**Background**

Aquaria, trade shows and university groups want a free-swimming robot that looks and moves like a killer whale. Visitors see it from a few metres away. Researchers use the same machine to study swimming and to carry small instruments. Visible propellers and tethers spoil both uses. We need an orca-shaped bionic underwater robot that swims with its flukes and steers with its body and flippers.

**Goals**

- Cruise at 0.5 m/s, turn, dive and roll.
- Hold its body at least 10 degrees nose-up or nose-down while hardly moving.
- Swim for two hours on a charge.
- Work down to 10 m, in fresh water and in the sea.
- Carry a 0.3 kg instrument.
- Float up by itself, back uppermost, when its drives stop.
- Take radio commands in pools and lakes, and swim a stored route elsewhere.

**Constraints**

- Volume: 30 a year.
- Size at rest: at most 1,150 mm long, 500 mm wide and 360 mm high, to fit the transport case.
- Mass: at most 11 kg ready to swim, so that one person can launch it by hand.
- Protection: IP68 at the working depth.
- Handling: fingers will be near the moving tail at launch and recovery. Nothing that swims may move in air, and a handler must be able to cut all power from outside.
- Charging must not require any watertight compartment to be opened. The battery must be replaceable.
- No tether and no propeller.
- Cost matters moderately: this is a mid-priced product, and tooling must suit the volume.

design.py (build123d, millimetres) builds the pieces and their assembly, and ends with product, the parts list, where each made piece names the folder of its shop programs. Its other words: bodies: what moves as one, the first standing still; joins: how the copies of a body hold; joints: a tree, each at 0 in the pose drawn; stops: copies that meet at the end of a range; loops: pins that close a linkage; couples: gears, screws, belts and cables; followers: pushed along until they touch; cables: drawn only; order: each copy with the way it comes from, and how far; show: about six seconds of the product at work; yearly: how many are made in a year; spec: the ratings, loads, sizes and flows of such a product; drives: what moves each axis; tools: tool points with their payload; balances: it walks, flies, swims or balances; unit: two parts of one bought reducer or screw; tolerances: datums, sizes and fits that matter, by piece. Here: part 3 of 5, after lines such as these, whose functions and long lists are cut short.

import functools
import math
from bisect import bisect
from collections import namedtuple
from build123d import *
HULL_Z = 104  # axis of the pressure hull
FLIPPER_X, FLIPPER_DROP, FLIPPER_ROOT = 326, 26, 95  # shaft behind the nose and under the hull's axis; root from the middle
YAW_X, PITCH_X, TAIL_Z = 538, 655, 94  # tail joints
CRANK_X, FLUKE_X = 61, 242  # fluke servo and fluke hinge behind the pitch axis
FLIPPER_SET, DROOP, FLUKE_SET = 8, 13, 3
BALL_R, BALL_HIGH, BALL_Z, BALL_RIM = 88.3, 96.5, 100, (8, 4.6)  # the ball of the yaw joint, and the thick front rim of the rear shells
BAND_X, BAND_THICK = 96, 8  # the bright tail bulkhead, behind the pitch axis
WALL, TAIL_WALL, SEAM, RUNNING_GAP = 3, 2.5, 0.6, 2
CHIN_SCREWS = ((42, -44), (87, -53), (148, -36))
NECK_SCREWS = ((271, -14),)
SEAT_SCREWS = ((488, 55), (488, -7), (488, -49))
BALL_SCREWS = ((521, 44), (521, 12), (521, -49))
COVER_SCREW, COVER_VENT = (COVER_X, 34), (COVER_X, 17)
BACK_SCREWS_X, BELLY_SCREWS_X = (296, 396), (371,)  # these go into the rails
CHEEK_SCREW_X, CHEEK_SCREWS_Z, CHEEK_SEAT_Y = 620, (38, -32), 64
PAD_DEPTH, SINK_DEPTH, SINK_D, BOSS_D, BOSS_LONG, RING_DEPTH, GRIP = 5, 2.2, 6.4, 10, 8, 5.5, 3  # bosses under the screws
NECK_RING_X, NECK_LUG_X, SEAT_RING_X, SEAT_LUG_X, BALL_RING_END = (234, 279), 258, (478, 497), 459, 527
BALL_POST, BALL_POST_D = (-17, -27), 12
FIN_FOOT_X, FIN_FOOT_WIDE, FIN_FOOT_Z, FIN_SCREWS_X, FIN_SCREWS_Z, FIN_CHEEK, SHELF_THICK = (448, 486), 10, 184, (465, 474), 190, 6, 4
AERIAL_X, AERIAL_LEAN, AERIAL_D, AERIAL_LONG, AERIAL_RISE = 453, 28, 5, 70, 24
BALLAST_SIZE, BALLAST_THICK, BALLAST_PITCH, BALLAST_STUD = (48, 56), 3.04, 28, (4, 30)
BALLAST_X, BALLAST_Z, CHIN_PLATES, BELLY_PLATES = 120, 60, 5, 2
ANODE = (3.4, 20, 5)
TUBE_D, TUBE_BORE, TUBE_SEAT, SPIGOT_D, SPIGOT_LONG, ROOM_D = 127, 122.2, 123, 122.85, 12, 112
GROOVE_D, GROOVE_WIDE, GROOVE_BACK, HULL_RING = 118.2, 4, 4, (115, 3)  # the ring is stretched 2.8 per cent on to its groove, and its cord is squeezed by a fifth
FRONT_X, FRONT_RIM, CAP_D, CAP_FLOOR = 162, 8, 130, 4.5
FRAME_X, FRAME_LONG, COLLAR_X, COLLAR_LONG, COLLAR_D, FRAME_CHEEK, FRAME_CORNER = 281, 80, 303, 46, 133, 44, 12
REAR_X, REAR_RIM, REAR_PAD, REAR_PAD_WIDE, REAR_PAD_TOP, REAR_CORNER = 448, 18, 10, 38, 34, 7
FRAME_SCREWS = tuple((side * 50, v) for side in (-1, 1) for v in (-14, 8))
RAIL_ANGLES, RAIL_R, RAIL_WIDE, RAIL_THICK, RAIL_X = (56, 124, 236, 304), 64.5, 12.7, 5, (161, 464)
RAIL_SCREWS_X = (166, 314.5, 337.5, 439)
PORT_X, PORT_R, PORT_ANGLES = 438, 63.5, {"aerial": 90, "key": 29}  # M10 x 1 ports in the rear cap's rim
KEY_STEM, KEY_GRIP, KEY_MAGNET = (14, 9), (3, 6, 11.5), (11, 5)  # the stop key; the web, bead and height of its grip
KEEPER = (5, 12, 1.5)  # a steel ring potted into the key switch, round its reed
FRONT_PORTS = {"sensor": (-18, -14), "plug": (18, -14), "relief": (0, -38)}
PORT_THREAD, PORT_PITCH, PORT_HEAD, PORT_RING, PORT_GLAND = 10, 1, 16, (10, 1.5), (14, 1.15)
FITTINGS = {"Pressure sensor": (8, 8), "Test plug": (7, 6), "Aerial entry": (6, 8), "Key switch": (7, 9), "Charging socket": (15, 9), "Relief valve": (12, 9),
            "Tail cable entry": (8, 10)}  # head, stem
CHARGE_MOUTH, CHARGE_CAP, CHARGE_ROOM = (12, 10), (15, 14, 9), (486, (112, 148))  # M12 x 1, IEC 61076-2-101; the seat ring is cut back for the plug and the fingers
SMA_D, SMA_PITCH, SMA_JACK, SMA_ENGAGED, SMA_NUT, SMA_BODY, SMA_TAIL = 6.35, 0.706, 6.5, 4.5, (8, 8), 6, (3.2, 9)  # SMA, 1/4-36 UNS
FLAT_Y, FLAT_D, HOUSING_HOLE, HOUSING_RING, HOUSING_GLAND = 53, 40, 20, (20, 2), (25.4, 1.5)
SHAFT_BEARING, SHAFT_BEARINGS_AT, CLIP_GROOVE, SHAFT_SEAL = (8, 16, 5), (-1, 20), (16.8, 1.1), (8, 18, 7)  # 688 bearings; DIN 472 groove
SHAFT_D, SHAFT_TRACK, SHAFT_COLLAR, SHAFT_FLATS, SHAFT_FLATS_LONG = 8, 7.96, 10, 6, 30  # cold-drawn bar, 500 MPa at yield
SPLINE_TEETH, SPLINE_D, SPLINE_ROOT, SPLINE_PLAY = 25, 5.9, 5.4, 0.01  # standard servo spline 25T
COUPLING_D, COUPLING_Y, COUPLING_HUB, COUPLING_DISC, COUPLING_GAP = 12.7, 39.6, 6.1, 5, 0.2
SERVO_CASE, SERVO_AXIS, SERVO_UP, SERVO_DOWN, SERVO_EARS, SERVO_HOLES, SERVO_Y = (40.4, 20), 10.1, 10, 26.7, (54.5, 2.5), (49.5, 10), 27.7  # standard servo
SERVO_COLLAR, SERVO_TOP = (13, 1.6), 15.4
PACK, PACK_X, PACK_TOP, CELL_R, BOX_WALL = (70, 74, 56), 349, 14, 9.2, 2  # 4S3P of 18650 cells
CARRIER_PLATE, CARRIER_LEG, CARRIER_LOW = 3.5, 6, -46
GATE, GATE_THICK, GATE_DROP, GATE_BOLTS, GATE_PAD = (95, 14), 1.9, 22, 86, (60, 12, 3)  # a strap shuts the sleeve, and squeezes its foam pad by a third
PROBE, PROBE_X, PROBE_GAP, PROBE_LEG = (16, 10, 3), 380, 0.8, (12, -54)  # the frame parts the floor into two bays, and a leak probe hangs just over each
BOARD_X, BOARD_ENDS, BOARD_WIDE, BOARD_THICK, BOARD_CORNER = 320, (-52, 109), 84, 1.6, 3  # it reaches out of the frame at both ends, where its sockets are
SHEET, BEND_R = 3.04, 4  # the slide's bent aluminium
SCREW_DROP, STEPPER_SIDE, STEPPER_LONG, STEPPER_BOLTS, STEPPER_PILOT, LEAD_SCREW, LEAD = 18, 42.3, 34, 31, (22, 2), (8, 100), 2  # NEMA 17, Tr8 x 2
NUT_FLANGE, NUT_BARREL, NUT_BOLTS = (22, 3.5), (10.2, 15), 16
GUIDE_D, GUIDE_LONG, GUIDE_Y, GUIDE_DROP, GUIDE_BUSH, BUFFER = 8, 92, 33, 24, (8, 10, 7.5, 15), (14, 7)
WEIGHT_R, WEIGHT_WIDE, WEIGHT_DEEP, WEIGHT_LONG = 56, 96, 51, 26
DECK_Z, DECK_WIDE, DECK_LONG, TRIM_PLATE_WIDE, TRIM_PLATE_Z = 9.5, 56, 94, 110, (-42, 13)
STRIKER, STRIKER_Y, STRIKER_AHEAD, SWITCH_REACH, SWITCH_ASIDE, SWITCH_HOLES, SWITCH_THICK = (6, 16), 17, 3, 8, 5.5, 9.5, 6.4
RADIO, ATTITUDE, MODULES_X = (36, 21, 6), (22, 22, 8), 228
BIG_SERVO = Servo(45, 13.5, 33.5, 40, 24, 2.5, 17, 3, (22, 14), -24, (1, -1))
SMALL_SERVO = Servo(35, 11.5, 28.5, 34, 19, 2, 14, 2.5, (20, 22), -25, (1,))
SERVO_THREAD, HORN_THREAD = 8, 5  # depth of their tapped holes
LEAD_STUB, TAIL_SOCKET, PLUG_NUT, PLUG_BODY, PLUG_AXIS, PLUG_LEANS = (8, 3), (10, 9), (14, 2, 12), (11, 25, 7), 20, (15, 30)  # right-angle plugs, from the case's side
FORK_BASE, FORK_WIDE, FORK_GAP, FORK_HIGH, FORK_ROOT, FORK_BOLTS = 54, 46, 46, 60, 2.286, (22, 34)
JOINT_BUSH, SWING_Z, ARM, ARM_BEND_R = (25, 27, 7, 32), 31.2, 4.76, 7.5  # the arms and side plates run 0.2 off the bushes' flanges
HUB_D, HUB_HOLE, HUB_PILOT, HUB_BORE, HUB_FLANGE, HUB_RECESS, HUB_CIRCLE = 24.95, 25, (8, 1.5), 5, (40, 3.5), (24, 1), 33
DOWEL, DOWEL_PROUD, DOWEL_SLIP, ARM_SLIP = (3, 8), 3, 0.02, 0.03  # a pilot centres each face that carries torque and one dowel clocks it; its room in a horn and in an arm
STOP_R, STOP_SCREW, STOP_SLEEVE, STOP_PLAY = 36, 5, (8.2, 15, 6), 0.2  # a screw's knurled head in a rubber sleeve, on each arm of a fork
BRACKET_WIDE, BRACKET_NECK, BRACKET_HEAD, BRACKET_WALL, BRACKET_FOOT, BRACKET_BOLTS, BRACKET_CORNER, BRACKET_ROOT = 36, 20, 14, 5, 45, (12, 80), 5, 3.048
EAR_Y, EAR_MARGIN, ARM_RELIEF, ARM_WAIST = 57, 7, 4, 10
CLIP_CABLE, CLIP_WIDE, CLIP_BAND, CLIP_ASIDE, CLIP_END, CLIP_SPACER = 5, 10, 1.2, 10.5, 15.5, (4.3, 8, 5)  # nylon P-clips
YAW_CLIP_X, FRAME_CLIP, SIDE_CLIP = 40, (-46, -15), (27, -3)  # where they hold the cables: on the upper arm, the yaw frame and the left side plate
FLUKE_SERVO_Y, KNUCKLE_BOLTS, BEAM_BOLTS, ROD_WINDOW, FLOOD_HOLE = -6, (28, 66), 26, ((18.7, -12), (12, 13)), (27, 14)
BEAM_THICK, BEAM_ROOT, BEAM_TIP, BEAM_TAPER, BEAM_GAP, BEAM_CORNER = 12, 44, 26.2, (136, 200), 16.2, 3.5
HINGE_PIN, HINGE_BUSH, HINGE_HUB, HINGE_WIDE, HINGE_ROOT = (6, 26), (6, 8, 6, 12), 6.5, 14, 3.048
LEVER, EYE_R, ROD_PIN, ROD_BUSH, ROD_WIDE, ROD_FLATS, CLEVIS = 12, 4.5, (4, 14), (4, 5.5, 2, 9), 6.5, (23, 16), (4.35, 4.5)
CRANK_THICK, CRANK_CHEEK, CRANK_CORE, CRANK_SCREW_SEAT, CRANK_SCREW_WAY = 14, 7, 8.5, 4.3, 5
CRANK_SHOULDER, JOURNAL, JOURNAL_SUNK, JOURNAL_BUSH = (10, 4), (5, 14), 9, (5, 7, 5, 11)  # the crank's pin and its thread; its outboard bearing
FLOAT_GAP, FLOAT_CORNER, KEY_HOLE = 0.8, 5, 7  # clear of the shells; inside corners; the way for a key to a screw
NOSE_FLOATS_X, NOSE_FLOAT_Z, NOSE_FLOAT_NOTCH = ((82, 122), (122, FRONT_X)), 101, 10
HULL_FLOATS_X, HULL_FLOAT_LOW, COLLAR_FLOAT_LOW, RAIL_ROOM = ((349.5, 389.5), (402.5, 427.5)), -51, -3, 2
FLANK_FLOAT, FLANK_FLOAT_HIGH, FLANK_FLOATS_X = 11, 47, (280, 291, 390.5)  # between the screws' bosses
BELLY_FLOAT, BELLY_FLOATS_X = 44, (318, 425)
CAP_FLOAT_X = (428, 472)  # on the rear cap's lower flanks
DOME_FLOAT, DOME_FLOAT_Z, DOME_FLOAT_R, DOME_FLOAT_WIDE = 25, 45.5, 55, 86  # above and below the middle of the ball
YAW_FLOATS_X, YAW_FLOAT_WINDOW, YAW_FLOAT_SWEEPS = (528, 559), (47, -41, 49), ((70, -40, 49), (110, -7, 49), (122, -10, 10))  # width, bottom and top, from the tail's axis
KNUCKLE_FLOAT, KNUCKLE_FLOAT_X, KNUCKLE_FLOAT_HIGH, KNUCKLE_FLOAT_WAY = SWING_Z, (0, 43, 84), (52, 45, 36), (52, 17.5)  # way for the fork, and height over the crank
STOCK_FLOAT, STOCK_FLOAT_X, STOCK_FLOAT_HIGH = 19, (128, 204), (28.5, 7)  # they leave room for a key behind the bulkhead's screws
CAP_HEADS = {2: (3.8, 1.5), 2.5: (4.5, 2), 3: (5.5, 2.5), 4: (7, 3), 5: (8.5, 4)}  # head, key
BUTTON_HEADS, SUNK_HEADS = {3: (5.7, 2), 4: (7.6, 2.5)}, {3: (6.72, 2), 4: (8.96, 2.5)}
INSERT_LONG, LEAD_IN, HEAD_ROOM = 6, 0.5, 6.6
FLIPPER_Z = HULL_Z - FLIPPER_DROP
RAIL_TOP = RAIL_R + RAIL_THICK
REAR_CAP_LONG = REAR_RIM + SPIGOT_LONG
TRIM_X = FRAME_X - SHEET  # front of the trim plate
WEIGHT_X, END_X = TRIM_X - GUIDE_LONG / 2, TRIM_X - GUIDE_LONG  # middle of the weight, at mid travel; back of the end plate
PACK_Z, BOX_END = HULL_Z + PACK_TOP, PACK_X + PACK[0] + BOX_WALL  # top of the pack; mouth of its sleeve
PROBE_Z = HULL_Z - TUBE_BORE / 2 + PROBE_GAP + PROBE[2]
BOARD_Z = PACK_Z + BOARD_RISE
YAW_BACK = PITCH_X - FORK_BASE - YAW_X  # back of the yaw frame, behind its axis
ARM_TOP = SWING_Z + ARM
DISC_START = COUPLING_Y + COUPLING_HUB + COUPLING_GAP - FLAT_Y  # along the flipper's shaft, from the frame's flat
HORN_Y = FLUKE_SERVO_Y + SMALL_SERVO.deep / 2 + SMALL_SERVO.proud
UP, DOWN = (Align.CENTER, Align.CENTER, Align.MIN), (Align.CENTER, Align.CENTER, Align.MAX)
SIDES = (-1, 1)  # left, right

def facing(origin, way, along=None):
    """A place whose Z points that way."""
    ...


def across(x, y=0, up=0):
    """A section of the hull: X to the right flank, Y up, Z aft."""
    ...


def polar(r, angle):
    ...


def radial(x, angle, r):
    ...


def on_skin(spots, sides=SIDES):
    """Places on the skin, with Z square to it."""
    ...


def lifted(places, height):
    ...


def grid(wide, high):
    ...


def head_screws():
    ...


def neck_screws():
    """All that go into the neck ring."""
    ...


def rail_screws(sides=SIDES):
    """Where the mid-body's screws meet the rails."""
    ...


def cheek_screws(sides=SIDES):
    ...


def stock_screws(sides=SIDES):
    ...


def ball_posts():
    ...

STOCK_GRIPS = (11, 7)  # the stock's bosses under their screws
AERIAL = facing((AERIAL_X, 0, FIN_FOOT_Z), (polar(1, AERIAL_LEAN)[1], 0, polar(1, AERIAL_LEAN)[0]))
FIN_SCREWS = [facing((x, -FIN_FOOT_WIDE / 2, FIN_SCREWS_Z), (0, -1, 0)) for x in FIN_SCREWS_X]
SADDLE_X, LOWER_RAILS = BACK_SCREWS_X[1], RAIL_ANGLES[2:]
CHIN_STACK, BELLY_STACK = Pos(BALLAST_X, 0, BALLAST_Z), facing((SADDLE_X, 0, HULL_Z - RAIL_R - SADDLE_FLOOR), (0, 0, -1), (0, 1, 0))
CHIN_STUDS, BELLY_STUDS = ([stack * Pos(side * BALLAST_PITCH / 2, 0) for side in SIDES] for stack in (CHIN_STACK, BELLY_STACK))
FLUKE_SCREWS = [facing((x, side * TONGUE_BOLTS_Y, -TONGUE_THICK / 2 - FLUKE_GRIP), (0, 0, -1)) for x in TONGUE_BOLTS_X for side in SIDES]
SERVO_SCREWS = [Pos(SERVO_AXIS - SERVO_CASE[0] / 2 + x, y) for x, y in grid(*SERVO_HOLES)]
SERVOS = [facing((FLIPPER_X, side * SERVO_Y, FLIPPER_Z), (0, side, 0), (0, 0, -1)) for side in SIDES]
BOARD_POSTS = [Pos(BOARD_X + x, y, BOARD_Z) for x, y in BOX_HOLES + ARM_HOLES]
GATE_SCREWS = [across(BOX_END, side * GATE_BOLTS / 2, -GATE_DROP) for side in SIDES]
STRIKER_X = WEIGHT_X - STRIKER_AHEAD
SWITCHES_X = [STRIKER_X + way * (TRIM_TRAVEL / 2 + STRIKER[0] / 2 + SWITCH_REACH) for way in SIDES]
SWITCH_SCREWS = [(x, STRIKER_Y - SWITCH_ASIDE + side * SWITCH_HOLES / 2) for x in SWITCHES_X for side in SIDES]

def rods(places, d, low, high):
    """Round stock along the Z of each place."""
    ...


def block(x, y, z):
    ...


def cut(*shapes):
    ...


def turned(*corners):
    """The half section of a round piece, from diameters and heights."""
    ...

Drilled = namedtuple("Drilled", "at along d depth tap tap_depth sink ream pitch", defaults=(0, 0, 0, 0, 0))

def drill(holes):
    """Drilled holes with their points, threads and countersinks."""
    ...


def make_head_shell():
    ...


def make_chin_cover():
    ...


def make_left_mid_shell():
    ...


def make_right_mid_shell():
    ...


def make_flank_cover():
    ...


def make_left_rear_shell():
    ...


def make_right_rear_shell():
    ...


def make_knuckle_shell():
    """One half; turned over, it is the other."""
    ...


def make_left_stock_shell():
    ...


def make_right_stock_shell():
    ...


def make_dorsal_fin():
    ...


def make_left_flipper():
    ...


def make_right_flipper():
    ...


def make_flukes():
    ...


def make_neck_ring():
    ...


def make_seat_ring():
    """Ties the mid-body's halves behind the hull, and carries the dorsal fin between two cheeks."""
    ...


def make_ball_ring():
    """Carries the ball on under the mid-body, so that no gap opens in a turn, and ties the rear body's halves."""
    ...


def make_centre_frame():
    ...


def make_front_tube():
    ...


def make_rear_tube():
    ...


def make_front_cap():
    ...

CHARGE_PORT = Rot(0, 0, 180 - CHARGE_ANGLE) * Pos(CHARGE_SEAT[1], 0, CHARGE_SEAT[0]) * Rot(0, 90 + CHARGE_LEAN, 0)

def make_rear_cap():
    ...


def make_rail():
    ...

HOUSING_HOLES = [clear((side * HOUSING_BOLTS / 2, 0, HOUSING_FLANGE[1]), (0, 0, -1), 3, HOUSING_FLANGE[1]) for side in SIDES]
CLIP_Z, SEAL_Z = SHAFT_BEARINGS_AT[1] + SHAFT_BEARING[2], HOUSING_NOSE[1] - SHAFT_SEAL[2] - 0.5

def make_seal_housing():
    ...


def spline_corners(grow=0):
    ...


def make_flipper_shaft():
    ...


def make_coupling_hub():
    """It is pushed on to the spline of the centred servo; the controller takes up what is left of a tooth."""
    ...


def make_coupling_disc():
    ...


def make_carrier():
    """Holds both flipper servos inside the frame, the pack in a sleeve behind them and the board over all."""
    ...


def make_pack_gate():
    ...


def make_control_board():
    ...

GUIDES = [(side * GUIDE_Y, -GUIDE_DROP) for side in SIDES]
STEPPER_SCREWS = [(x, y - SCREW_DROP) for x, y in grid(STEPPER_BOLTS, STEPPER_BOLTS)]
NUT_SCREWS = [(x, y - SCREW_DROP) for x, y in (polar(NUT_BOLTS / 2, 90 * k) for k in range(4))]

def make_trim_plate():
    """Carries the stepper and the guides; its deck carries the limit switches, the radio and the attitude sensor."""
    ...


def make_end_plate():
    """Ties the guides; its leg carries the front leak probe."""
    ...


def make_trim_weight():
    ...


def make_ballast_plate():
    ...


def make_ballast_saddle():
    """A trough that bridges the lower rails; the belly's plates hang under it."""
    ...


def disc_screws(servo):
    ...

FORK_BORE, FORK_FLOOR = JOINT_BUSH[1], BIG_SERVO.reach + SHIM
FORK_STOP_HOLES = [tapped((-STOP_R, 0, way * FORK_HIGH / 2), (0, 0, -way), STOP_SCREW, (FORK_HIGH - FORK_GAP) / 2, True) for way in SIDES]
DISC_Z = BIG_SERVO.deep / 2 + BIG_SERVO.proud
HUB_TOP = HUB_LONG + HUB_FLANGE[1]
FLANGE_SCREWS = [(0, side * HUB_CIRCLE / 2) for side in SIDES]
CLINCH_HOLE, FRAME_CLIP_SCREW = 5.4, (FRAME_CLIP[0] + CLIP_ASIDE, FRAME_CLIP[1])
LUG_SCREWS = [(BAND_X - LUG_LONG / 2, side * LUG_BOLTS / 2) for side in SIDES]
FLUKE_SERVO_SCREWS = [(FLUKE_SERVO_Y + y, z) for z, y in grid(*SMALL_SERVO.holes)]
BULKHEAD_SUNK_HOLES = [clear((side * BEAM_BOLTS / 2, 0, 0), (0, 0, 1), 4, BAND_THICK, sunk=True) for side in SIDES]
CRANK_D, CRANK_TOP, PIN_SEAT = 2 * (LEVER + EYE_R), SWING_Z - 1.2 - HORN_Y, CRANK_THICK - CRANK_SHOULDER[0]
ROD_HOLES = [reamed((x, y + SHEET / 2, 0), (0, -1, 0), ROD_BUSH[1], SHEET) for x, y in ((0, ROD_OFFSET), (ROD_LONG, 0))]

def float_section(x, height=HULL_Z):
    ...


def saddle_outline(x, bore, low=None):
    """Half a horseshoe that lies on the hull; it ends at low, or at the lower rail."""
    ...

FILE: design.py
def make_cap_float():
    """It lies under the flank cover's ledge, and reaches on behind the cap as far as the ball."""
    (front, back), grow = CAP_FLOAT_X, RUNNING_GAP + 1
    share = math.sqrt(1 - ((YAW_X - back) / (BALL_R + grow)) ** 2)
    with BuildPart() as foam:
        with BuildSketch():
            add(saddle_outline(back, CAP_D))
            Rectangle(200, 200, align=(Align.CENTER, Align.MAX), mode=Mode.INTERSECT)
            with Locations((0, BALL_Z - HULL_Z)):
                Ellipse(share * (BALL_R + grow), share * (BALL_HIGH + grow), mode=Mode.SUBTRACT)
        extrude(amount=back - front, dir=(0, 0, 1))
    return foam.part


def make_flank_float():
    with BuildPart() as foam:
        with BuildSketch():
            add(saddle_outline(FLANK_FLOATS_X[0], TUBE_D, HULL_FLOAT_LOW))
            Rectangle(200, 2 * FLANK_FLOAT_HIGH, mode=Mode.INTERSECT)
        extrude(amount=FLANK_FLOAT, dir=(0, 0, 1))
    return foam.part


COLLAR_FLOAT_HOLES = [Drilled((*polar(RAIL_TOP + 25, RAIL_ANGLES[0]), x - COLLAR_X), (*polar(-1, RAIL_ANGLES[0]), 0), KEY_HOLE, 26) for x in RAIL_SCREWS_X[1:3]]


def make_collar_float():
    with BuildPart() as foam:
        extrude(saddle_outline(COLLAR_X, COLLAR_D, COLLAR_FLOAT_LOW), COLLAR_LONG, dir=(0, 0, 1))
        drill(COLLAR_FLOAT_HOLES)
    return foam.part


def make_belly_float():
    """It lies between the lower rails, ahead of the ballast and behind it."""
    apex, reach = -RAIL_WIDE / 2 / polar(1, LOWER_RAILS[1])[0], 150
    with BuildPart() as foam:
        with BuildSketch():
            add(float_section(BELLY_FLOATS_X[0]))
            with Locations((0, apex)):
                Polygon((0, 0), *(polar(reach, angle) for angle in LOWER_RAILS), align=None, mode=Mode.INTERSECT)
            Circle(COLLAR_D / 2, mode=Mode.SUBTRACT)
        extrude(amount=BELLY_FLOAT, dir=(0, 0, 1))
    return foam.part


def make_dome_float():
    """It is glued on a post of the ball ring."""
    with BuildPart() as foam:
        with BuildSketch():
            Circle(DOME_FLOAT_R)
            with Locations((BALL_POST[0], 0)):
                Rectangle(DOME_FLOAT_R, DOME_FLOAT_WIDE, align=(Align.MAX, Align.CENTER), mode=Mode.INTERSECT)
            Circle(HUB_FLANGE[0] / 2 + 1, mode=Mode.SUBTRACT)
            with Locations(BALL_POST):
                Circle(BALL_POST_D / 2 + 0.05, mode=Mode.SUBTRACT)
        extrude(amount=DOME_FLOAT)
    return foam.part


YAW_FLOAT_END = YAW_X + YAW_BACK - SHEET


def yaw_outline(x, inner, windows):
    """The right half of the rear body's section, from inner outward."""
    with BuildSketch() as outline:
        add(float_section(x, TAIL_Z))
        with Locations((inner, 0)):
            Rectangle(100, 200, align=(Align.MIN, Align.CENTER), mode=Mode.INTERSECT)
        for wide, low, high in windows:
            with Locations((0, low)):
                RectangleRounded(wide, high - low, FLOAT_CORNER, align=(Align.CENTER, Align.MIN), mode=Mode.SUBTRACT)
    return outline.sketch


def make_front_yaw_float():
    """The fork and the cables swing through it, and the hubs come out between the two halves."""
    with BuildPart() as foam:
        extrude(yaw_outline(YAW_FLOATS_X[1], HUB_FLANGE[0] / 2 + 1, YAW_FLOAT_SWEEPS), YAW_FLOATS_X[1] - YAW_FLOATS_X[0], dir=(0, 0, 1))
    return foam.part


def make_rear_yaw_float():
    with BuildPart() as foam:
        with BuildSketch():
            add(yaw_outline(YAW_FLOAT_END, 0.5, [YAW_FLOAT_WINDOW]))
            with Locations((YAW_FLOAT_WINDOW[0] / 2, FRAME_CLIP_SCREW[1])):  # for the clip's nut
                SlotCenterPoint((0, 0), (-FRAME_CLIP_SCREW[0] - YAW_FLOAT_WINDOW[0] / 2, 0), 2 * FLOAT_CORNER, mode=Mode.SUBTRACT)
        extrude(amount=YAW_FLOAT_END - YAW_FLOATS_X[1], dir=(0, 0, 1))
    return foam.part


def make_knuckle_float():
    """Two fill the room between the side plates, round the fork's nose and over the fluke servo."""
    (front, middle, back), high, (way, low) = KNUCKLE_FLOAT_X, KNUCKLE_FLOAT_HIGH, KNUCKLE_FLOAT_WAY
    with BuildPart() as foam:
        with BuildSketch():
            Polygon((front, -high[0]), (middle, -high[1]), (middle, low), (back, low), (back, high[2]), (middle, high[1]), (front, high[0]), align=None)
            fillet([v for v in vertices() if (round(v.X), round(v.Y, 1)) == (middle, low)], FLOAT_CORNER)
            Circle(way / 2, mode=Mode.SUBTRACT)
        extrude(amount=KNUCKLE_FLOAT)
    return foam.part


def make_stock_float():
    """A wedge: two stand on the stock's beam, and one hangs under it, beside the rod."""
    with BuildPart() as foam:
        with BuildSketch():
            Polygon(*((x, 0) for x in STOCK_FLOAT_X), *list(zip(STOCK_FLOAT_X, STOCK_FLOAT_HIGH))[::-1], align=None)
        extrude(amount=STOCK_FLOAT)
    return foam.part


# ================================================================ standard parts
@functools.cache
def make_screw(standard, d, length):
    head, key = {"ISO4762": CAP_HEADS, "ISO7380": BUTTON_HEADS, "ISO10642": SUNK_HEADS}[standard][d]
    top = {"ISO4762": [(d, 0), (head, 0), (head, 0.9 * d), (head - 0.2 * d, d), (0, d)],
           "ISO7380": [(d, 0), (head, 0), (head, 0.08 * d), (0.9 * head, 0.23 * d), (0.7 * head, 0.43 * d), (0.45 * head, 0.55 * d), (0, 0.55 * d)],
           "ISO10642": [(d, (d - head) / 2), (head, 0), (0, 0)]}[standard]
    with BuildPart() as screw:
        revolve(turned((0, -length), (0.77 * d, -length), (d, 0.12 * d - length), *top), Axis.Z)
        with BuildSketch(Plane.XY.offset(top[-1][1])):
            RegularPolygon(key / 2, 6, major_radius=False)
        extrude(amount=-0.42 * d, mode=Mode.SUBTRACT)
    return screw.part


def make_sleeve(bore, outside, high, low=0):
    with BuildPart() as sleeve:
        revolve(turned((bore, low), (outside, low), (outside, high), (bore, high)), Axis.Z)
    return sleeve.part


@functools.cache
def make_insert(d):
    return make_sleeve(d, d + 1, 0, -INSERT_LONG)


def make_o_ring(bore, cord):
    with BuildPart() as ring:
        Torus((bore + cord) / 2, cord / 2)
    return ring.part


def make_dowel(d, length):
    with BuildPart() as pin:
        Cylinder(d / 2, length, align=UP)
        chamfer(pin.edges().filter_by(GeomType.CIRCLE), d / 10)
    return pin.part


def make_inner_ring(bore, outside, wide):
    return make_sleeve(bore, bore + 0.32 * (outside - bore), wide)


def make_outer_ring(bore, outside, wide):
    """With its balls and seals."""
    inner, rim = bore + 0.32 * (outside - bore) + 0.1, outside - 0.3 * (outside - bore)
    with BuildPart() as ring:
        revolve(turned((inner, 0.3), (rim, 0.3), (rim, 0), (outside, 0), (outside, wide), (rim, wide), (rim, wide - 0.3), (inner, wide - 0.3)), Axis.Z)
    return ring.part


def make_bush(bore, outside, length, flange, thick=1):
    end = thick - length
    with BuildPart() as bush:
        revolve(turned((bore + 0.04, end), (outside - 0.6 * thick, end), (outside, end + thick / 2), (outside, 0), (flange, 0), (flange, thick), (bore + 0.04, thick)), Axis.Z)
    return bush.part


def make_circlip():
    outer = CLIP_GROOVE[0] / 2
    with BuildPart() as clip:
        with BuildSketch():
            Circle(outer)
            with Locations((0, -0.4)):
                Circle(outer - 1.6, mode=Mode.SUBTRACT)
            with Locations((-3.4, -5.6), (3.4, -5.6)):
                Circle(1.7)
                Circle(0.85, mode=Mode.SUBTRACT)
            Rectangle(3.2, 2 * outer, align=(Align.CENTER, Align.MAX), mode=Mode.SUBTRACT)
        extrude(amount=1)
    return clip.part


def make_shaft_seal():
    """The lip and its spring face the water."""
    shaft, outside, wide = SHAFT_SEAL
    with BuildPart() as seal:
        revolve(turned((shaft + 3, 0), (outside - 0.7, 0), (outside, 0.7), (outside, wide - 0.7), (outside - 0.7, wide), (outside - 2.6, wide), (outside - 2.6, 2), (shaft + 4.2, 2),
                       (shaft + 4.2, 4), (shaft + 5.6, 4.6), (shaft + 4.2, 6.6), (shaft + 3, 6.6), (shaft - 0.4, 5), (shaft + 2.8, 2)), Axis.Z)
    return seal.part


def make_clinch_nut():
    with BuildPart() as nut:
        revolve(turned((4, -0.9), (CLINCH_HOLE, -0.9), (CLINCH_HOLE, 0), (7.9, 0), (7.9, 2), (4, 2)), Axis.Z)
    return nut.part


def make_nut(d, flats, high, collar=0):
    with BuildPart() as nut:
        with BuildSketch():
            RegularPolygon(flats / 2, 6, major_radius=False)
        extrude(amount=high)
        Cylinder(flats / 2 - 0.2, high + collar, align=UP)
        Cylinder(d / 2, high + collar, align=UP, mode=Mode.SUBTRACT)
    return nut.part


def make_cable_clip():
    """The cable runs along Y; the screw stands at +X."""
    middle, top = CLIP_CABLE / 2 + CLIP_BAND, 2 * CLIP_BAND
    with BuildPart() as clip:
        with BuildSketch(Plane.XZ):
            Rectangle(CLIP_END, top, align=(Align.MIN, Align.MIN))
            with Locations((0, middle)):
                Circle(middle)
                Circle(CLIP_CABLE / 2, mode=Mode.SUBTRACT)
        extrude(amount=CLIP_WIDE / 2, both=True)
        fillet(clip.edges().filter_by(Axis.Z).group_by(Axis.X)[-1], 0.4 * CLIP_WIDE)
        cut(rods([Pos(CLIP_ASIDE, 0)], 4.4, 0, top))
    return clip.part


def make_shoulder_screw():
    d, (long, tip) = ROD_PIN[0] - 0.02, CRANK_SHOULDER
    with BuildPart() as screw:
        revolve(turned((0, -tip), (3, -tip), (3, 0), (d, 0), (d, long), (7, long), (7, long + 3), (0, long + 3)), Axis.Z)
        with BuildSketch(Plane.XY.offset(long + 3)):
            RegularPolygon(1, 6, major_radius=False)
        extrude(amount=-2, mode=Mode.SUBTRACT)
    return screw.part


def make_stud():
    with BuildPart() as stud:
        Cylinder(BALLAST_STUD[0] / 2, BALLAST_STUD[1], align=DOWN)
        chamfer(stud.edges().group_by(Axis.Z)[0], LEAD_IN)
    return stud.part


def make_magnet():
    with BuildPart() as magnet:
        Cylinder(KEY_MAGNET[0] / 2, KEY_MAGNET[1], align=UP)
        chamfer(magnet.edges().filter_by(GeomType.CIRCLE), 0.2)
    return magnet.part


# ================================================================ bought units
def make_servo_case():
    with BuildPart() as case:
        with Locations((SERVO_AXIS - SERVO_CASE[0] / 2, 0, -SERVO_DOWN)):
            Box(*SERVO_CASE, SERVO_UP + SERVO_DOWN, align=UP)
        fillet(case.edges().filter_by(Axis.Z), 1)
        with BuildSketch():
            with Locations((SERVO_AXIS - SERVO_CASE[0] / 2, 0)):
                RectangleRounded(SERVO_EARS[0], SERVO_CASE[1], 1.6)
            with Locations(*SERVO_SCREWS):
                Circle(2.2, mode=Mode.SUBTRACT)
        extrude(amount=SERVO_EARS[1])
        add(rods([Pos()], SERVO_COLLAR[0], SERVO_UP, SERVO_UP + SERVO_COLLAR[1]) + rods([Pos(-8, 0)], 10, SERVO_UP, SERVO_UP + SERVO_COLLAR[1]))
        cut(rods([Pos()], SPLINE_D + 0.1, SERVO_UP - 2, SERVO_TOP))
    return case.part


def make_servo_output():
    with BuildPart() as output:
        add(rods([Pos()], SPLINE_D, SERVO_UP - 2, SERVO_UP + SERVO_COLLAR[1]))
        with BuildSketch(Plane.XY.offset(SERVO_UP + SERVO_COLLAR[1])):
            Polygon(*spline_corners(), align=None)
        extrude(amount=SERVO_TOP - SERVO_UP - SERVO_COLLAR[1])
    return output.part


def make_sealed_case(servo, socket=False):
    with BuildPart() as case:
        with Locations((-servo.reach, 0, 0)):
            Box(servo.reach + servo.nose, servo.wide, servo.deep, align=(Align.MIN, Align.CENTER, Align.CENTER))
        fillet(case.edges().filter_by(Axis.Z).group_by(Axis.X)[-1], 5)
        for side, (d, long) in ((-1, LEAD_STUB), (1, TAIL_SOCKET))[:1 + socket]:
            add(rods([facing((servo.outlet, 0, 0), (0, side, 0))], d, 0, servo.wide / 2 + long))
        for side in servo.sides:
            cut(rods([facing((0, 0, 0), (0, 0, side))], servo.disc + 0.2, servo.deep / 2 - 3.6, servo.deep))
        cut(rods([Pos()], 10.1, -servo.deep / 2 if len(servo.sides) > 1 else 0, servo.deep / 2))
        cut(rods([facing((-servo.reach, y, z), (1, 0, 0)) for y, z in grid(*servo.holes)], 3, 0, SERVO_THREAD))
    return case.part


def make_sealed_output(servo):
    """The shaft with its horn, and with the idler where there is one."""
    face = servo.deep / 2 + servo.proud
    with BuildPart() as output:
        for side in servo.sides:
            end = facing((0, 0, 0), (0, 0, side))
            add(rods([end], 10, 0, face - 1) + rods([end], servo.disc, servo.deep / 2 - 3.5, face))
            cut(rods([end * Pos(x, y) for x, y in disc_screws(servo)], servo.thread, face - HORN_THREAD, face), rods([end], HUB_PILOT[0], face - 2, face))
        cut(rods([Pos(servo.circle / 2, 0)], DOWEL[0] + DOWEL_SLIP, face - DOWEL_PROUD - 0.5, face))
    return output.part


def make_tail_plug():
    """Its nut screws on to a servo's socket, and its cable leaves along X."""
    (nut, low, high), (body, long, tip) = PLUG_NUT, PLUG_BODY
    with BuildPart() as plug:
        add(rods([Pos()], nut, low, high) + rods([Pos()], body, high, PLUG_AXIS + body / 2))
        add(Solid.revolve(turned((0, 0), (body - 1, 0), (body - 1, long / 2), (tip, long), (0, long)), 360, Axis.Z).moved(facing((0, 0, PLUG_AXIS), (1, 0, 0))))
        cut(rods([Pos()], TAIL_SOCKET[0], 0, TAIL_SOCKET[1]))
    return plug.part


def make_guide_rod():
    with BuildPart() as rod:
        Cylinder(GUIDE_D / 2, GUIDE_LONG, align=UP)
        chamfer(rod.edges().filter_by(GeomType.CIRCLE), LEAD_IN)
        cut(rods([Pos(), Pos(0, 0, GUIDE_LONG - GUIDE_D)], 4, 0, GUIDE_D))
    return rod.part

def make_stepper():
    with BuildPart() as motor:
        Box(STEPPER_SIDE, STEPPER_SIDE, STEPPER_LONG, align=DOWN)
        chamfer(motor.edges().filter_by(Axis.Z), 4.5)
        Cylinder(STEPPER_PILOT[0] / 2, STEPPER_PILOT[1], align=UP)
        cut(rods([Pos()], LEAD_SCREW[0] + 0.1, -7, 3), rods([Pos(x, y) for x, y in grid(STEPPER_BOLTS, STEPPER_BOLTS)], 3, -4.5, 0))
    return motor.part


def make_lead_screw():
    with BuildPart() as screw:
        add(rods([Pos()], LEAD_SCREW[0], -7, LEAD_SCREW[1]))
        chamfer(screw.edges().group_by(Axis.Z)[-1], 0.8)
    return screw.part


def make_lead_nut():
    with BuildPart() as nut:
        add(rods([Pos()], NUT_BARREL[0], NUT_FLANGE[1] + 1.5 - NUT_BARREL[1], NUT_FLANGE[1] + 1.5) + rods([Pos()], NUT_FLANGE[0], 0, NUT_FLANGE[1]))
        cut(rods([Pos()], LEAD_SCREW[0], -NUT_BARREL[1], NUT_BARREL[1]), rods([Pos(x, y + SCREW_DROP) for x, y in NUT_SCREWS], 3, 0, NUT_FLANGE[1]))
    return nut.part


LEVER_HINGE, LEVER_LIFT = (-8.6, 7.6), 12.5  # of the microswitch


def make_switch_case():
    with BuildPart() as case:
        add(block((-9.9, 9.9), (-2.9, 7.3), (-SWITCH_THICK / 2, SWITCH_THICK / 2)))
        add([block((x - 0.25, x + 0.25), (-9.3, -2.9), (-1.6, 1.6)) for x in (-8, 0.8, 8)])
        cut(rods([Pos(side * SWITCH_HOLES / 2, 0) for side in SIDES], 2.35, -4, 4), rods([Pos(*LEVER_HINGE)], 1.3, -1.9, 1.9))
    return case.part


def make_switch_lever():
    with BuildPart() as lever:
        with Locations(Pos(*LEVER_HINGE) * Rot(0, 0, LEVER_LIFT)):
            Cylinder(0.6, 3.6)
            Box(16, 0.3, 3.6, align=(Align.MIN, Align.CENTER, Align.CENTER))
    return lever.part


def make_pack():
    with BuildPart() as pack:
        with BuildSketch():
            RectangleRounded(PACK[1], PACK[2], CELL_R + 0.1, align=(Align.CENTER, Align.MAX))
        extrude(amount=PACK[0])
    return pack.part


def make_module(size):
    with BuildPart() as module:
        Box(*size, align=UP)
        fillet(module.edges().filter_by(Axis.Z), 1.5)
    return module.part


def make_fitting(high, stem):
    """A potted M10 x 1 bolt that seals on the O-ring under its head."""
    with BuildPart() as fitting:
        Cylinder(PORT_HEAD / 2, high, align=UP)
        cut([block((-10, 10), sorted((side * 7, side * 10)), (2.5, high)) for side in SIDES])
        cut(rods([Pos()], PORT_GLAND[0], 0, PORT_GLAND[1]))
        Cylinder(PORT_THREAD / 2, high, align=UP)
        Cylinder(PORT_THREAD / 2, stem, align=DOWN)
    return fitting.part


def make_key_switch():
    with BuildPart() as switch:
        add(make_fitting(*FITTINGS["Key switch"]))
        cut(Pos(0, 0, FITTINGS["Key switch"][0] - KEEPER[2]) * make_sleeve(*KEEPER))
    return switch.part


def make_charging_socket():
    (high, stem), (d, long) = FITTINGS["Charging socket"], CHARGE_MOUTH
    with BuildPart() as socket:
        add(make_fitting(high, stem))
        add(rods([Pos()], d, high, high + long))
    return socket.part


def make_charging_cap():
    """It seals on the socket's face, which lies on z = 0."""
    d, long, deep = CHARGE_CAP
    with BuildPart() as cap:
        add(rods([Pos()], d, -deep, long - deep))
        chamfer(cap.edges().group_by(Axis.Z)[-1], 2 * LEAD_IN)
        cut(rods([Pos()], CHARGE_MOUTH[0], -deep, 0))
    return cap.part


def make_aerial_entry():
    """It has an SMA jack at each end."""
    high, stem = FITTINGS["Aerial entry"]
    with BuildPart() as entry:
        add(make_fitting(high, stem))
        add(rods([Pos()], SMA_D, -stem - SMA_JACK, high + SMA_JACK))
    return entry.part


def make_aerial_plug():
    with BuildPart() as plug:
        with BuildSketch():
            RegularPolygon(SMA_NUT[0] / 2, 6, major_radius=False)
        extrude(amount=SMA_NUT[1])
        with Locations((0, 0, SMA_NUT[1])):
            Box(SMA_BODY, SMA_BODY, SMA_BODY, align=UP)
        add(rods([facing((0, 0, SMA_NUT[1] + SMA_BODY / 2), (0, -1, 0))], SMA_TAIL[0], 0, SMA_TAIL[1]))
        Cylinder(SMA_D / 2, SMA_ENGAGED, align=UP, mode=Mode.SUBTRACT)
    return plug.part


def make_aerial():
    with BuildPart() as aerial:
        Cylinder(AERIAL_D / 2, AERIAL_LONG, align=UP)
    return aerial.part


# ================================================================ where each copy sits, and on which link
COPIES = {}


def copies(name, body, *places):
    COPIES.setdefault(name, []).extend((body, place) for place in places or [Pos()])


def placed(name, piece):
    return [place * piece for _, place in COPIES[name]]


FLIP = Rot(180, 0, 0)
YAW = Pos(YAW_X, 0, TAIL_Z)
TAIL = Pos(PITCH_X, 0, TAIL_Z) * Rot(0, DROOP, 0)
SIDEWAYS = Rot(-90, 0, 0)
PITCH, PITCH_OUT = Pos(PITCH_X, 0, TAIL_Z) * SIDEWAYS, TAIL * SIDEWAYS
BAND = TAIL * facing((BAND_X, 0, 0), (1, 0, 0))
FLUKES = TAIL * Pos(FLUKE_X, 0, 0) * Rot(0, -FLUKE_SET, 0)
FLUKE_SERVO = TAIL * facing((CRANK_X, FLUKE_SERVO_Y, 0), (0, 1, 0), (-1, 0, 0))
FLUKE_OUT = FLUKE_SERVO * Rot(0, 0, -FLUKE_SET)
CRANK = FLUKE_OUT * Pos(0, 0, HORN_Y - FLUKE_SERVO_Y)
CRANK_PIN = CRANK * Pos(0, -LEVER, PIN_SEAT)
ROD = TAIL * Pos(CRANK_X + polar(LEVER, FLUKE_SET)[1], 0, -polar(LEVER, FLUKE_SET)[0])
STEPPER = facing((FRAME_X, 0, HULL_Z - SCREW_DROP), (-1, 0, 0))
SWITCHES = [facing((x, STRIKER_Y - SWITCH_ASIDE, HULL_Z + DECK_Z - SWITCH_THICK / 2), (0, 0, way), (0, 1, 0)) for x, way in zip(SWITCHES_X, SIDES)]
TAIL_ENTRY = facing((REAR_X, 0, TAIL_Z), (1, 0, 0))
REAR_CAP = facing((REAR_X, 0, HULL_Z), (-1, 0, 0), (0, -1, 0))
PORTS = ({name: radial(PORT_X, angle, PORT_R) for name, angle in PORT_ANGLES.items()} | {name: across(FRONT_X, *spot) * FLIP for name, spot in FRONT_PORTS.items()}
         | {"charge": REAR_CAP * CHARGE_PORT})
DECK_TOP = HULL_Z + DECK_Z + SHEET

# Shells and fins
for name in ("Head shell", "Chin cover", "Left mid shell", "Right mid shell", "Flank cover", "Dorsal fin", "Neck ring", "Seat ring", "Carrier", "Ballast saddle"):
    copies(name, "hull")
copies("Head screw", "hull", *lifted(head_screws(), -SINK_DEPTH))
copies("Chin screw", "hull", *lifted(on_skin(CHIN_SCREWS), -SINK_DEPTH))
copies("Mid shell screw", "hull", *lifted(on_skin(NECK_SCREWS + SEAT_SCREWS), -SINK_DEPTH), *lifted(rail_screws(), GRIP))
copies("Cover screw", "hull", *lifted(on_skin([COVER_SCREW], (-1,)), -SINK_DEPTH))
copies("Chin insert", "hull", *lifted(on_skin(CHIN_SCREWS), -PAD_DEPTH))
copies("Neck insert", "hull", *lifted(neck_screws(), -PAD_DEPTH))
copies("Seat insert", "hull", *lifted(on_skin(SEAT_SCREWS), -PAD_DEPTH))
copies("Cover insert", "hull", *lifted(on_skin([COVER_SCREW], (-1,)), -PAD_DEPTH))
copies("Neck ring screw", "hull", *(radial(NECK_LUG_X, angle, RAIL_TOP + GRIP) for angle in RAIL_ANGLES))
copies("Seat ring screw", "hull", *(radial(SEAT_LUG_X, angle, RAIL_TOP + GRIP) for angle in RAIL_ANGLES))
copies("Fin insert", "hull", *FIN_SCREWS)
copies("Fin screw", "hull", *lifted(FIN_SCREWS, FIN_CHEEK))
copies("Aerial", "hull", AERIAL * Pos(0, 0, AERIAL_RISE))
for stack, studs, count, insert in ((CHIN_STACK, CHIN_STUDS, CHIN_PLATES, "Ballast insert"), (BELLY_STACK, BELLY_STUDS, BELLY_PLATES, "Saddle insert")):
    copies("Ballast plate", "hull", *(stack * Pos(0, 0, k * BALLAST_THICK) for k in range(count)))
    copies(insert, "hull", *studs)
    copies("Ballast stud", "hull", *lifted(studs, BALLAST_STUD[1] - INSERT_LONG))
    copies("Ballast nut", "hull", *lifted(studs, count * BALLAST_THICK))
copies("Saddle screw", "hull", *(radial(SADDLE_X, angle, RAIL_TOP + GRIP) for angle in LOWER_RAILS))
for name in ("Left rear shell", "Right rear shell", "Ball ring"):
    copies(name, "rear body")
copies("Rear shell screw", "rear body", *lifted(on_skin(BALL_SCREWS), -SINK_DEPTH))
copies("Ball insert", "rear body", *lifted(on_skin(BALL_SCREWS), -PAD_DEPTH))
copies("Ball ring screw", "rear body", *lifted(ball_posts(), PAD_DEPTH))
copies("Cheek screw, thread lock", "rear body", *lifted(cheek_screws(), CHEEK_SEAT_Y - EAR_Y))
copies("Clinch nut", "rear body", *(place * FLIP for place in lifted(cheek_screws(), -SHEET)), YAW * facing((YAW_BACK - SHEET, *FRAME_CLIP_SCREW), (-1, 0, 0)))
copies("Knuckle shell", "tail stock", TAIL, TAIL * FLIP)
copies("Knuckle insert", "tail stock", *(BAND * Pos(x, y) for x, y in grid(*KNUCKLE_BOLTS)))
copies("Knuckle screw", "tail stock", *(BAND * Pos(x, y, BAND_THICK) for x, y in grid(*KNUCKLE_BOLTS)))
for name in ("Left stock shell", "Right stock shell", "Stock beam"):
    copies(name, "tail stock", TAIL)
for name, k in (("Front stock screw", 0), ("Rear stock screw", 1)):
    copies(name, "tail stock", *(TAIL * place for place in lifted(stock_screws()[k::2], STOCK_GRIPS[k])))
copies("Flukes", "flukes", FLUKES)
copies("Fluke screw, thread lock", "flukes", *(FLUKES * place for place in FLUKE_SCREWS))

# Pressure hull
copies("Centre frame", "hull", across(FRAME_X))
copies("Front tube", "hull", across(FRONT_X + FRONT_RIM))
copies("Rear tube", "hull", across(COLLAR_X + COLLAR_LONG))
copies("Front cap", "hull", across(FRONT_X))
copies("Rear cap", "hull", REAR_CAP)
copies("Hull O-ring", "hull", *(across(end + way * (GROOVE_BACK + GROOVE_WIDE / 2)) for end, way in (
    (FRONT_X + FRONT_RIM + SPIGOT_LONG, -1), (FRAME_X, 1), (FRAME_X + FRAME_LONG, -1), (REAR_X - REAR_CAP_LONG, 1))))
copies("Rail", "hull", *(radial(RAIL_X[0], angle, RAIL_R) for angle in RAIL_ANGLES))
copies("Rail screw", "hull", *(radial(x, angle, RAIL_TOP) for angle in RAIL_ANGLES for x in RAIL_SCREWS_X))
for name, port in (("Pressure sensor", "sensor"), ("Test plug", "plug"), ("Aerial entry", "aerial"), ("Key switch", "key"), ("Charging socket", "charge"), ("Relief valve", "relief")):
    copies(name, "hull", PORTS[port])
copies("Tail cable entry", "hull", TAIL_ENTRY)
copies("Port O-ring", "hull", *(COPIES[name][0][1] * Pos(0, 0, PORT_GLAND[1] / 2) for name in FITTINGS))
copies("Aerial plug", "hull", *(end * Pos(0, 0, reach + SMA_JACK - SMA_ENGAGED) for end, reach in zip((PORTS["aerial"], PORTS["aerial"] * FLIP), FITTINGS["Aerial entry"])))
copies("Charging cap", "hull", PORTS["charge"] * Pos(0, 0, FITTINGS["Charging socket"][0] + CHARGE_MOUTH[1]))
for name in ("Stop key", "Key magnet"):
    copies(name, "hull", PORTS["key"] * Pos(0, 0, FITTINGS["Key switch"][0]))
copies("Key keeper", "hull", PORTS["key"] * Pos(0, 0, FITTINGS["Key switch"][0] - KEEPER[2]))
copies("Anode", "hull", *(radial(BACK_SCREWS_X[0], angle, RAIL_TOP) for angle in LOWER_RAILS))
copies("Anode screw", "hull", *(place * Pos(0, 0, ANODE[2]) for _, place in COPIES["Anode"]))

# Flipper drives
for side, link, servo in zip(SIDES, ("left flipper", "right flipper"), SERVOS):
    flat = facing((FLIPPER_X, side * FLAT_Y, FLIPPER_Z), (0, side, 0))
    pose = Pos(FLIPPER_X, 0, FLIPPER_Z) * Rot(0, -FLIPPER_SET, 0)
    shaft = pose * facing((0, side * FLAT_Y, 0), (0, side, 0))
    copies("Flipper servo case", "hull", servo)
    copies("Flipper servo screw", "hull", *lifted([servo * screw for screw in SERVO_SCREWS], SERVO_EARS[1]))
    copies("Flipper servo insert", "hull", *(servo * screw for screw in SERVO_SCREWS))
    copies("Seal housing", "hull", flat)
    copies("Housing O-ring", "hull", flat * Pos(0, 0, -HOUSING_GLAND[1] / 2))
    copies("Housing screw", "hull", *(flat * Pos(hole.at) for hole in HOUSING_HOLES))
    copies("Flipper bearing outer ring", "hull", *(flat * Pos(0, 0, z) for z in SHAFT_BEARINGS_AT))
    copies("Circlip", "hull", flat * Pos(0, 0, CLIP_Z))
    copies("Shaft seal", "hull", flat * Pos(0, 0, SEAL_Z))
    copies("Flipper bearing inner ring", link, *(flat * Pos(0, 0, z) for z in SHAFT_BEARINGS_AT))
    copies("Flipper servo output", link, shaft * Pos(0, 0, SERVO_Y - FLAT_Y))
    copies("Coupling hub", link, shaft * Pos(0, 0, COUPLING_Y - FLAT_Y))
    copies("Coupling disc", link, shaft * Pos(0, 0, DISC_START))
    copies("Flipper shaft", link, shaft)
    copies(link.capitalize(), link, pose * Pos(0, side * FLIPPER_ROOT, 0))
    copies("Flipper screw", link, pose * facing((0, side * (FLIPPER_ROOT + SHAFT_FLATS_LONG / 2), -SHAFT_FLATS / 2 - GRIP), (0, 0, -1)))

# Supply and control
copies("Carrier screw", "hull", *(across(FRAME_X + FRAME_LONG + CARRIER_PLATE, *spot) for spot in FRAME_SCREWS))
copies("Battery pack", "hull", across(PACK_X, 0, PACK_TOP))
copies("Pack gate", "hull", across(BOX_END, 0, -GATE_DROP))
copies("Gate pad", "hull", across(BOX_END, 0, -GATE_DROP) * FLIP)
copies("Gate insert", "hull", *GATE_SCREWS)
copies("Gate screw", "hull", *lifted(GATE_SCREWS, GATE_THICK))
copies("Board insert", "hull", *BOARD_POSTS)
copies("Control board", "hull", Pos(BOARD_X, 0, BOARD_Z))
copies("Board screw", "hull", *lifted(BOARD_POSTS, BOARD_THICK))
copies("Radio module", "hull", Pos(MODULES_X, 13, DECK_TOP))
copies("Attitude sensor", "hull", Pos(MODULES_X, -13, DECK_TOP))
copies("Leak probe", "hull", Pos(PROBE_X, 0, PROBE_Z) * FLIP, facing((END_X, 0, PROBE_Z - PROBE[2] + PROBE[0] / 2), (1, 0, 0), (0, 0, 1)))

# Trim slide
copies("Trim plate", "hull", across(TRIM_X))
copies("Trim plate screw", "hull", *(across(TRIM_X, *spot) * FLIP for spot in FRAME_SCREWS))
copies("Trim stepper motor", "hull", STEPPER)
copies("Stepper screw", "hull", *(across(TRIM_X, *spot) * FLIP for spot in STEPPER_SCREWS))
copies("Lead screw", "trim screw", STEPPER)
copies("Guide rod", "hull", *(across(END_X, *spot) for spot in GUIDES))
copies("Guide screw", "hull", *(across(FRAME_X, *spot) for spot in GUIDES), *(across(END_X - SHEET, *spot) * FLIP for spot in GUIDES))
copies("Trim buffer", "hull", *(across(TRIM_X, *spot) * FLIP for spot in GUIDES), *(across(END_X, *spot) for spot in GUIDES))
copies("End plate", "hull", across(END_X - SHEET))
copies("Trim weight", "trim weight", across(WEIGHT_X))
copies("Guide bush", "trim weight", *(across(WEIGHT_X + WEIGHT_LONG / 2, *spot) for spot in GUIDES), *(across(WEIGHT_X - WEIGHT_LONG / 2, *spot) * FLIP for spot in GUIDES))
copies("Lead screw nut", "trim weight", across(WEIGHT_X + WEIGHT_LONG / 2, 0, -SCREW_DROP))
copies("Nut screw", "trim weight", *(across(WEIGHT_X - WEIGHT_LONG / 2, *spot) * FLIP for spot in NUT_SCREWS))
copies("Striker", "trim weight", Pos(STRIKER_X, STRIKER_Y, HULL_Z - STRIKER[1] / 2))
copies("Limit switch", "hull", *SWITCHES)
copies("Switch screw", "hull", *(Pos(x, y, HULL_Z + DECK_Z - SWITCH_THICK) * FLIP for x, y in SWITCH_SCREWS))
copies("Switch nut", "hull", *(Pos(x, y, DECK_TOP) for x, y in SWITCH_SCREWS))
for link, place in zip(("front lever", "rear lever"), SWITCHES):
    copies("Limit switch lever", link, place)

# Yaw and pitch joints
copies("Yaw bracket", "hull", YAW * Pos(-FORK_BASE, 0, 0))
copies("Bracket screw", "hull", *(facing((REAR_X + BRACKET_WALL, y, TAIL_Z + z), (1, 0, 0)) for y, z in grid(*BRACKET_BOLTS)))
for joint, out, fixed, moving, plate, screw, way, lean in ((YAW, YAW, "hull", "rear body", BRACKET_WALL, "Yaw fork screw", 1, PLUG_LEANS[0]),
                                                           (PITCH, PITCH_OUT, "rear body", "tail stock", SHEET + ARM, "Pitch fork screw", -1, PLUG_LEANS[1])):
    copies("Fork", fixed, joint)
    copies(screw, fixed, *(joint * facing((-FORK_BASE - plate, y, z), (-1, 0, 0)) for y, z in grid(*FORK_BOLTS)))
    copies("Servo shim", fixed, joint * facing((-FORK_FLOOR, 0, 0), (1, 0, 0)))
    copies("Tail servo case", fixed, joint)
    copies("Tail servo screw", fixed, *(joint * facing((-FORK_BASE, y, z), (-1, 0, 0)) for y, z in grid(*BIG_SERVO.holes)))
    copies("Joint bush", fixed, *lifted((joint, joint * FLIP), FORK_HIGH / 2))
    for name in ("Stop screw", "Stop buffer"):
        copies(name, fixed, *(joint * facing(hole.at, -Vector(hole.along)) for hole in FORK_STOP_HOLES))
    copies("Tail servo output", moving, out)
    copies("Hub dowel", moving, out * Pos(BIG_SERVO.circle / 2, 0, DISC_Z - DOWEL_PROUD), out * Pos(HUB_CIRCLE / 2, 0, DISC_Z + HUB_TOP - DOWEL[1]))
    copies("Tail plug", fixed, joint * facing((BIG_SERVO.outlet, BIG_SERVO.wide / 2, 0), (0, 1, 0), (-polar(1, lean)[1], 0, way * polar(1, lean)[0])))
    for hub in lifted((out, out * FLIP), DISC_Z):
        copies("Hub", moving, hub)
        copies("Hub screw", moving, *(hub * Pos(x, y, HUB_TOP - HUB_RECESS[1]) for x, y in disc_screws(BIG_SERVO)))
        copies("Flange screw", moving, *(hub * Pos(x, y, HUB_TOP) for x, y in FLANGE_SCREWS))
copies("Yaw frame", "rear body", YAW)
copies("Yaw arm", "rear body", YAW, YAW * FLIP)
copies("Side plate", "tail stock", PITCH_OUT * Pos(0, 0, SWING_Z), PITCH_OUT * FLIP * Pos(0, 0, SWING_Z))
copies("Side plate screw", "tail stock", *(end * Pos(x, y, ARM_TOP) for end in (PITCH_OUT, PITCH_OUT * FLIP) for x, y in LUG_SCREWS))
SIDE_CLIP_FOOT = TAIL * facing((SIDE_CLIP[0], -ARM_TOP, SIDE_CLIP[1]), (0, -1, 0), (0, 0, 1))
copies("Clip spacer", "tail stock", SIDE_CLIP_FOOT * Pos(CLIP_ASIDE, 0))
for link, clip, screw in (("rear body", YAW * facing((YAW_CLIP_X, 0, ARM_TOP), (0, 0, 1), (0, 1, 0)), "Clip screw"),
                          ("rear body", YAW * facing((YAW_BACK, *FRAME_CLIP), (1, 0, 0)), "Clip screw"),
                          ("tail stock", SIDE_CLIP_FOOT * Pos(0, 0, CLIP_SPACER[2]), "Long clip screw")):
    copies("Cable clip", link, clip)
    copies(screw, link, clip * Pos(CLIP_ASIDE, 0, 2 * CLIP_BAND))

# Fluke drive
copies("Tail bulkhead", "tail stock", BAND)
copies("Beam screw", "tail stock", *(BAND * Pos(hole.at) * FLIP for hole in BULKHEAD_SUNK_HOLES))
copies("Fluke servo case", "tail stock", FLUKE_SERVO)
copies("Fluke servo screw", "tail stock", *(BAND * Pos(x, y, BAND_THICK) for x, y in FLUKE_SERVO_SCREWS))
copies("Hinge bush", "tail stock", *(TAIL * facing((FLUKE_X, side * BEAM_GAP / 2, 0), (0, -side, 0)) for side in SIDES))
copies("Fluke servo output", "crank", FLUKE_OUT)
copies("Crank", "crank", CRANK)
copies("Crank screw", "crank", *(CRANK * Pos(x, y, CRANK_SCREW_SEAT) for x, y in disc_screws(SMALL_SERVO)))
copies("Crank pin", "crank", CRANK_PIN)
copies("Crank dowel", "crank", CRANK * Pos(SMALL_SERVO.circle / 2, 0, -DOWEL_PROUD))
copies("Crank journal", "crank", CRANK * Pos(0, 0, CRANK_TOP - JOURNAL_SUNK))
copies("Journal bush", "tail stock", TAIL * facing((CRANK_X, SWING_Z, 0), (0, -1, 0)))
copies("Push rod", "push rod", ROD)
copies("Rod bush", "push rod", *(ROD * facing(hole.at, hole.along) * end for hole in ROD_HOLES for end in (FLIP, Pos(0, 0, SHEET))))
copies("Hinge block", "flukes", FLUKES)
copies("Hinge pin", "flukes", FLUKES * facing((0, -HINGE_PIN[1] / 2, 0), (0, 1, 0)))
copies("Lever pin", "flukes", FLUKES * facing((0, -ROD_PIN[1] / 2, -LEVER), (0, 1, 0)))

# Floats
for name, (front, _) in zip(("Melon float", "Nose float"), NOSE_FLOATS_X):
    copies(name, "hull", across(front, 0, NOSE_FLOAT_Z - HULL_Z))
for name, link, (front, back), z in (("Hull float", "hull", HULL_FLOATS_X[0], HULL_Z), ("Rear hull float", "hull", HULL_FLOATS_X[1], HULL_Z), ("Cap float", "hull", CAP_FLOAT_X, HULL_Z),
                                     ("Collar float", "hull", (COLLAR_X, COLLAR_X + COLLAR_LONG), HULL_Z), ("Front yaw float", "rear body", YAW_FLOATS_X, TAIL_Z),
                                     ("Rear yaw float", "rear body", (YAW_FLOATS_X[1], YAW_FLOAT_END), TAIL_Z)):
    copies(name, link, across(back, 0, z - HULL_Z) * Rot(0, 180, 0), across(front, 0, z - HULL_Z))
copies("Flank float", "hull", *(across(x + FLANK_FLOAT) * Rot(0, 180, 0) for x in FLANK_FLOATS_X), *map(across, FLANK_FLOATS_X))
copies("Belly float", "hull", *map(across, BELLY_FLOATS_X))
copies("Dome float", "rear body", *(Pos(YAW_X, 0, BALL_Z) * turn * Pos(0, 0, DOME_FLOAT_Z) for turn in (Rot(), FLIP)))
copies("Knuckle float", "tail stock", *(TAIL * facing((0, y, 0), (0, -1, 0)) for y in (0, KNUCKLE_FLOAT)))
copies("Stock float", "tail stock", *(TAIL * facing((0, y, BEAM_THICK / 2), (0, -1, 0)) for y in (0, STOCK_FLOAT)), TAIL * facing((0, -STOCK_FLOAT, -BEAM_THICK / 2), (0, 1, 0)))

# All screws are stainless A4; those in the tail, on the flippers and in the trim slide, and the ballast's studs, are set with thread lock
# Other wet screws go in with jointing compound, which keeps the water out of their threads; two zinc anodes on the rails guard the aluminium
SCREWS = {
    ("ISO7380", 3, 8): ("Head screw", "Chin screw", "Mid shell screw", "Cover screw", "Neck ring screw", "Seat ring screw", "Rear shell screw", "Ball ring screw", "Flipper screw",
                        "Saddle screw", "Flange screw", "Gate screw"),
    ("ISO7380", 3, 6): ("Board screw", "Stepper screw"),
    ("ISO7380", 3, 12): ("Rear stock screw",),
    ("ISO7380", 3, 16): ("Front stock screw", "Tail servo screw"),
    ("ISO7380", 3, 20): ("Hub screw",),
    ("ISO7380", 4, 8): ("Clip screw",),
    ("ISO7380", 4, 10): ("Fluke screw, thread lock", "Side plate screw"),
    ("ISO7380", 4, 12): ("Cheek screw, thread lock", "Long clip screw"),
    ("ISO4762", 2, 12): ("Switch screw",),
    ("ISO4762", 2.5, 8): ("Crank screw",),
    ("ISO4762", 3, 10): ("Housing screw", "Carrier screw", "Trim plate screw", "Anode screw"),
    ("ISO4762", 3, 12): ("Knuckle screw", "Fluke servo screw"),
    ("ISO4762", 3, 30): ("Nut screw",),
    ("ISO4762", 4, 8): ("Flipper servo screw",),
    ("ISO4762", 4, 10): ("Guide screw", "Bracket screw"),
    ("ISO4762", 4, 12): ("Fin screw", "Yaw fork screw"),
    ("ISO4762", 4, 16): ("Pitch fork screw",),
    ("ISO4762", STOP_SCREW, 8): ("Stop screw",),
    ("ISO10642", 3, 10): ("Rail screw",),
    ("ISO10642", 4, 16): ("Beam screw",),
}
SCREW_SIZES = {name: size for size, names in SCREWS.items() for name in names}
INSERTS = {"Chin insert": (3, "Head shell"), "Neck insert": (3, "Neck ring"), "Seat insert": (3, "Seat ring"), "Cover insert": (3, "Left mid shell"), "Ball insert": (3, "Ball ring"),
           "Knuckle insert": (3, "Knuckle shell"), "Board insert": (3, "Carrier"), "Flipper servo insert": (4, "Carrier"), "Fin insert": (4, "Dorsal fin"), "Ballast insert": (4, "Chin cover"),
           "Saddle insert": (4, "Ballast saddle"), "Gate insert": (3, "Carrier")}


def screws(name):
    return placed(name, make_screw(*SCREW_SIZES[name]))


def inserts(name):
    return placed(name, make_insert(INSERTS[name][0]))


if __name__ == "__main__":
    assembly = Compound(children=[
        *placed("Head shell", make_head_shell()),  # Head shell
        *placed("Chin cover", make_chin_cover()),  # Chin cover
        *placed("Left mid shell", make_left_mid_shell()),  # Left mid shell
        *placed("Right mid shell", make_right_mid_shell()),  # Right mid shell
        *placed("Flank cover", make_flank_cover()),  # Flank cover
        *placed("Dorsal fin", make_dorsal_fin()),  # Dorsal fin
        *placed("Left flipper", make_left_flipper()),  # Left flipper
        *placed("Right flipper", make_right_flipper()),  # Right flipper
        *placed("Left rear shell", make_left_rear_shell()),  # Left rear shell
        *placed("Right rear shell", make_right_rear_shell()),  # Right rear shell
        *placed("Knuckle shell", make_knuckle_shell()),  # Knuckle shell
        *placed("Left stock shell", make_left_stock_shell()),  # Left stock shell
        *placed("Right stock shell", make_right_stock_shell()),  # Right stock shell
        *placed("Flukes", make_flukes()),  # Flukes
        *placed("Neck ring", make_neck_ring()),  # Neck ring
        *placed("Seat ring", make_seat_ring()),  # Seat ring
        *placed("Ball ring", make_ball_ring()),  # Ball ring
        *placed("Centre frame", make_centre_frame()),  # Centre frame
        *placed("Front tube", make_front_tube()),  # Front tube
        *placed("Rear tube", make_rear_tube()),  # Rear tube
        *placed("Front cap", make_front_cap()),  # Front cap
        *placed("Rear cap", make_rear_cap()),  # Rear cap
        *placed("Rail", make_rail()),  # Rail
        *placed("Seal housing", make_seal_housing()),  # Seal housing
        *placed("Flipper shaft", make_flipper_shaft()),  # Flipper shaft
        *placed("Coupling hub", make_coupling_hub()),  # Coupling hub
        *placed("Coupling disc", make_coupling_disc()),  # Coupling disc
        *placed("Carrier", make_carrier()),  # Carrier
        *placed("Pack gate", make_pack_gate()),  # Pack gate
        *placed("Control board", make_control_board()),  # Control board
        *placed("Trim plate", make_trim_plate()),  # Trim plate
        *placed("End plate", make_end_plate()),  # End plate
        *placed("Guide rod", make_guide_rod()),  # Guide rod
        *placed("Trim weight", make_trim_weight()),  # Trim weight
        *placed("Ballast plate", make_ballast_plate()),  # Ballast plate

        *placed("Ballast saddle", make_ballast_saddle()),  # Ballast saddle
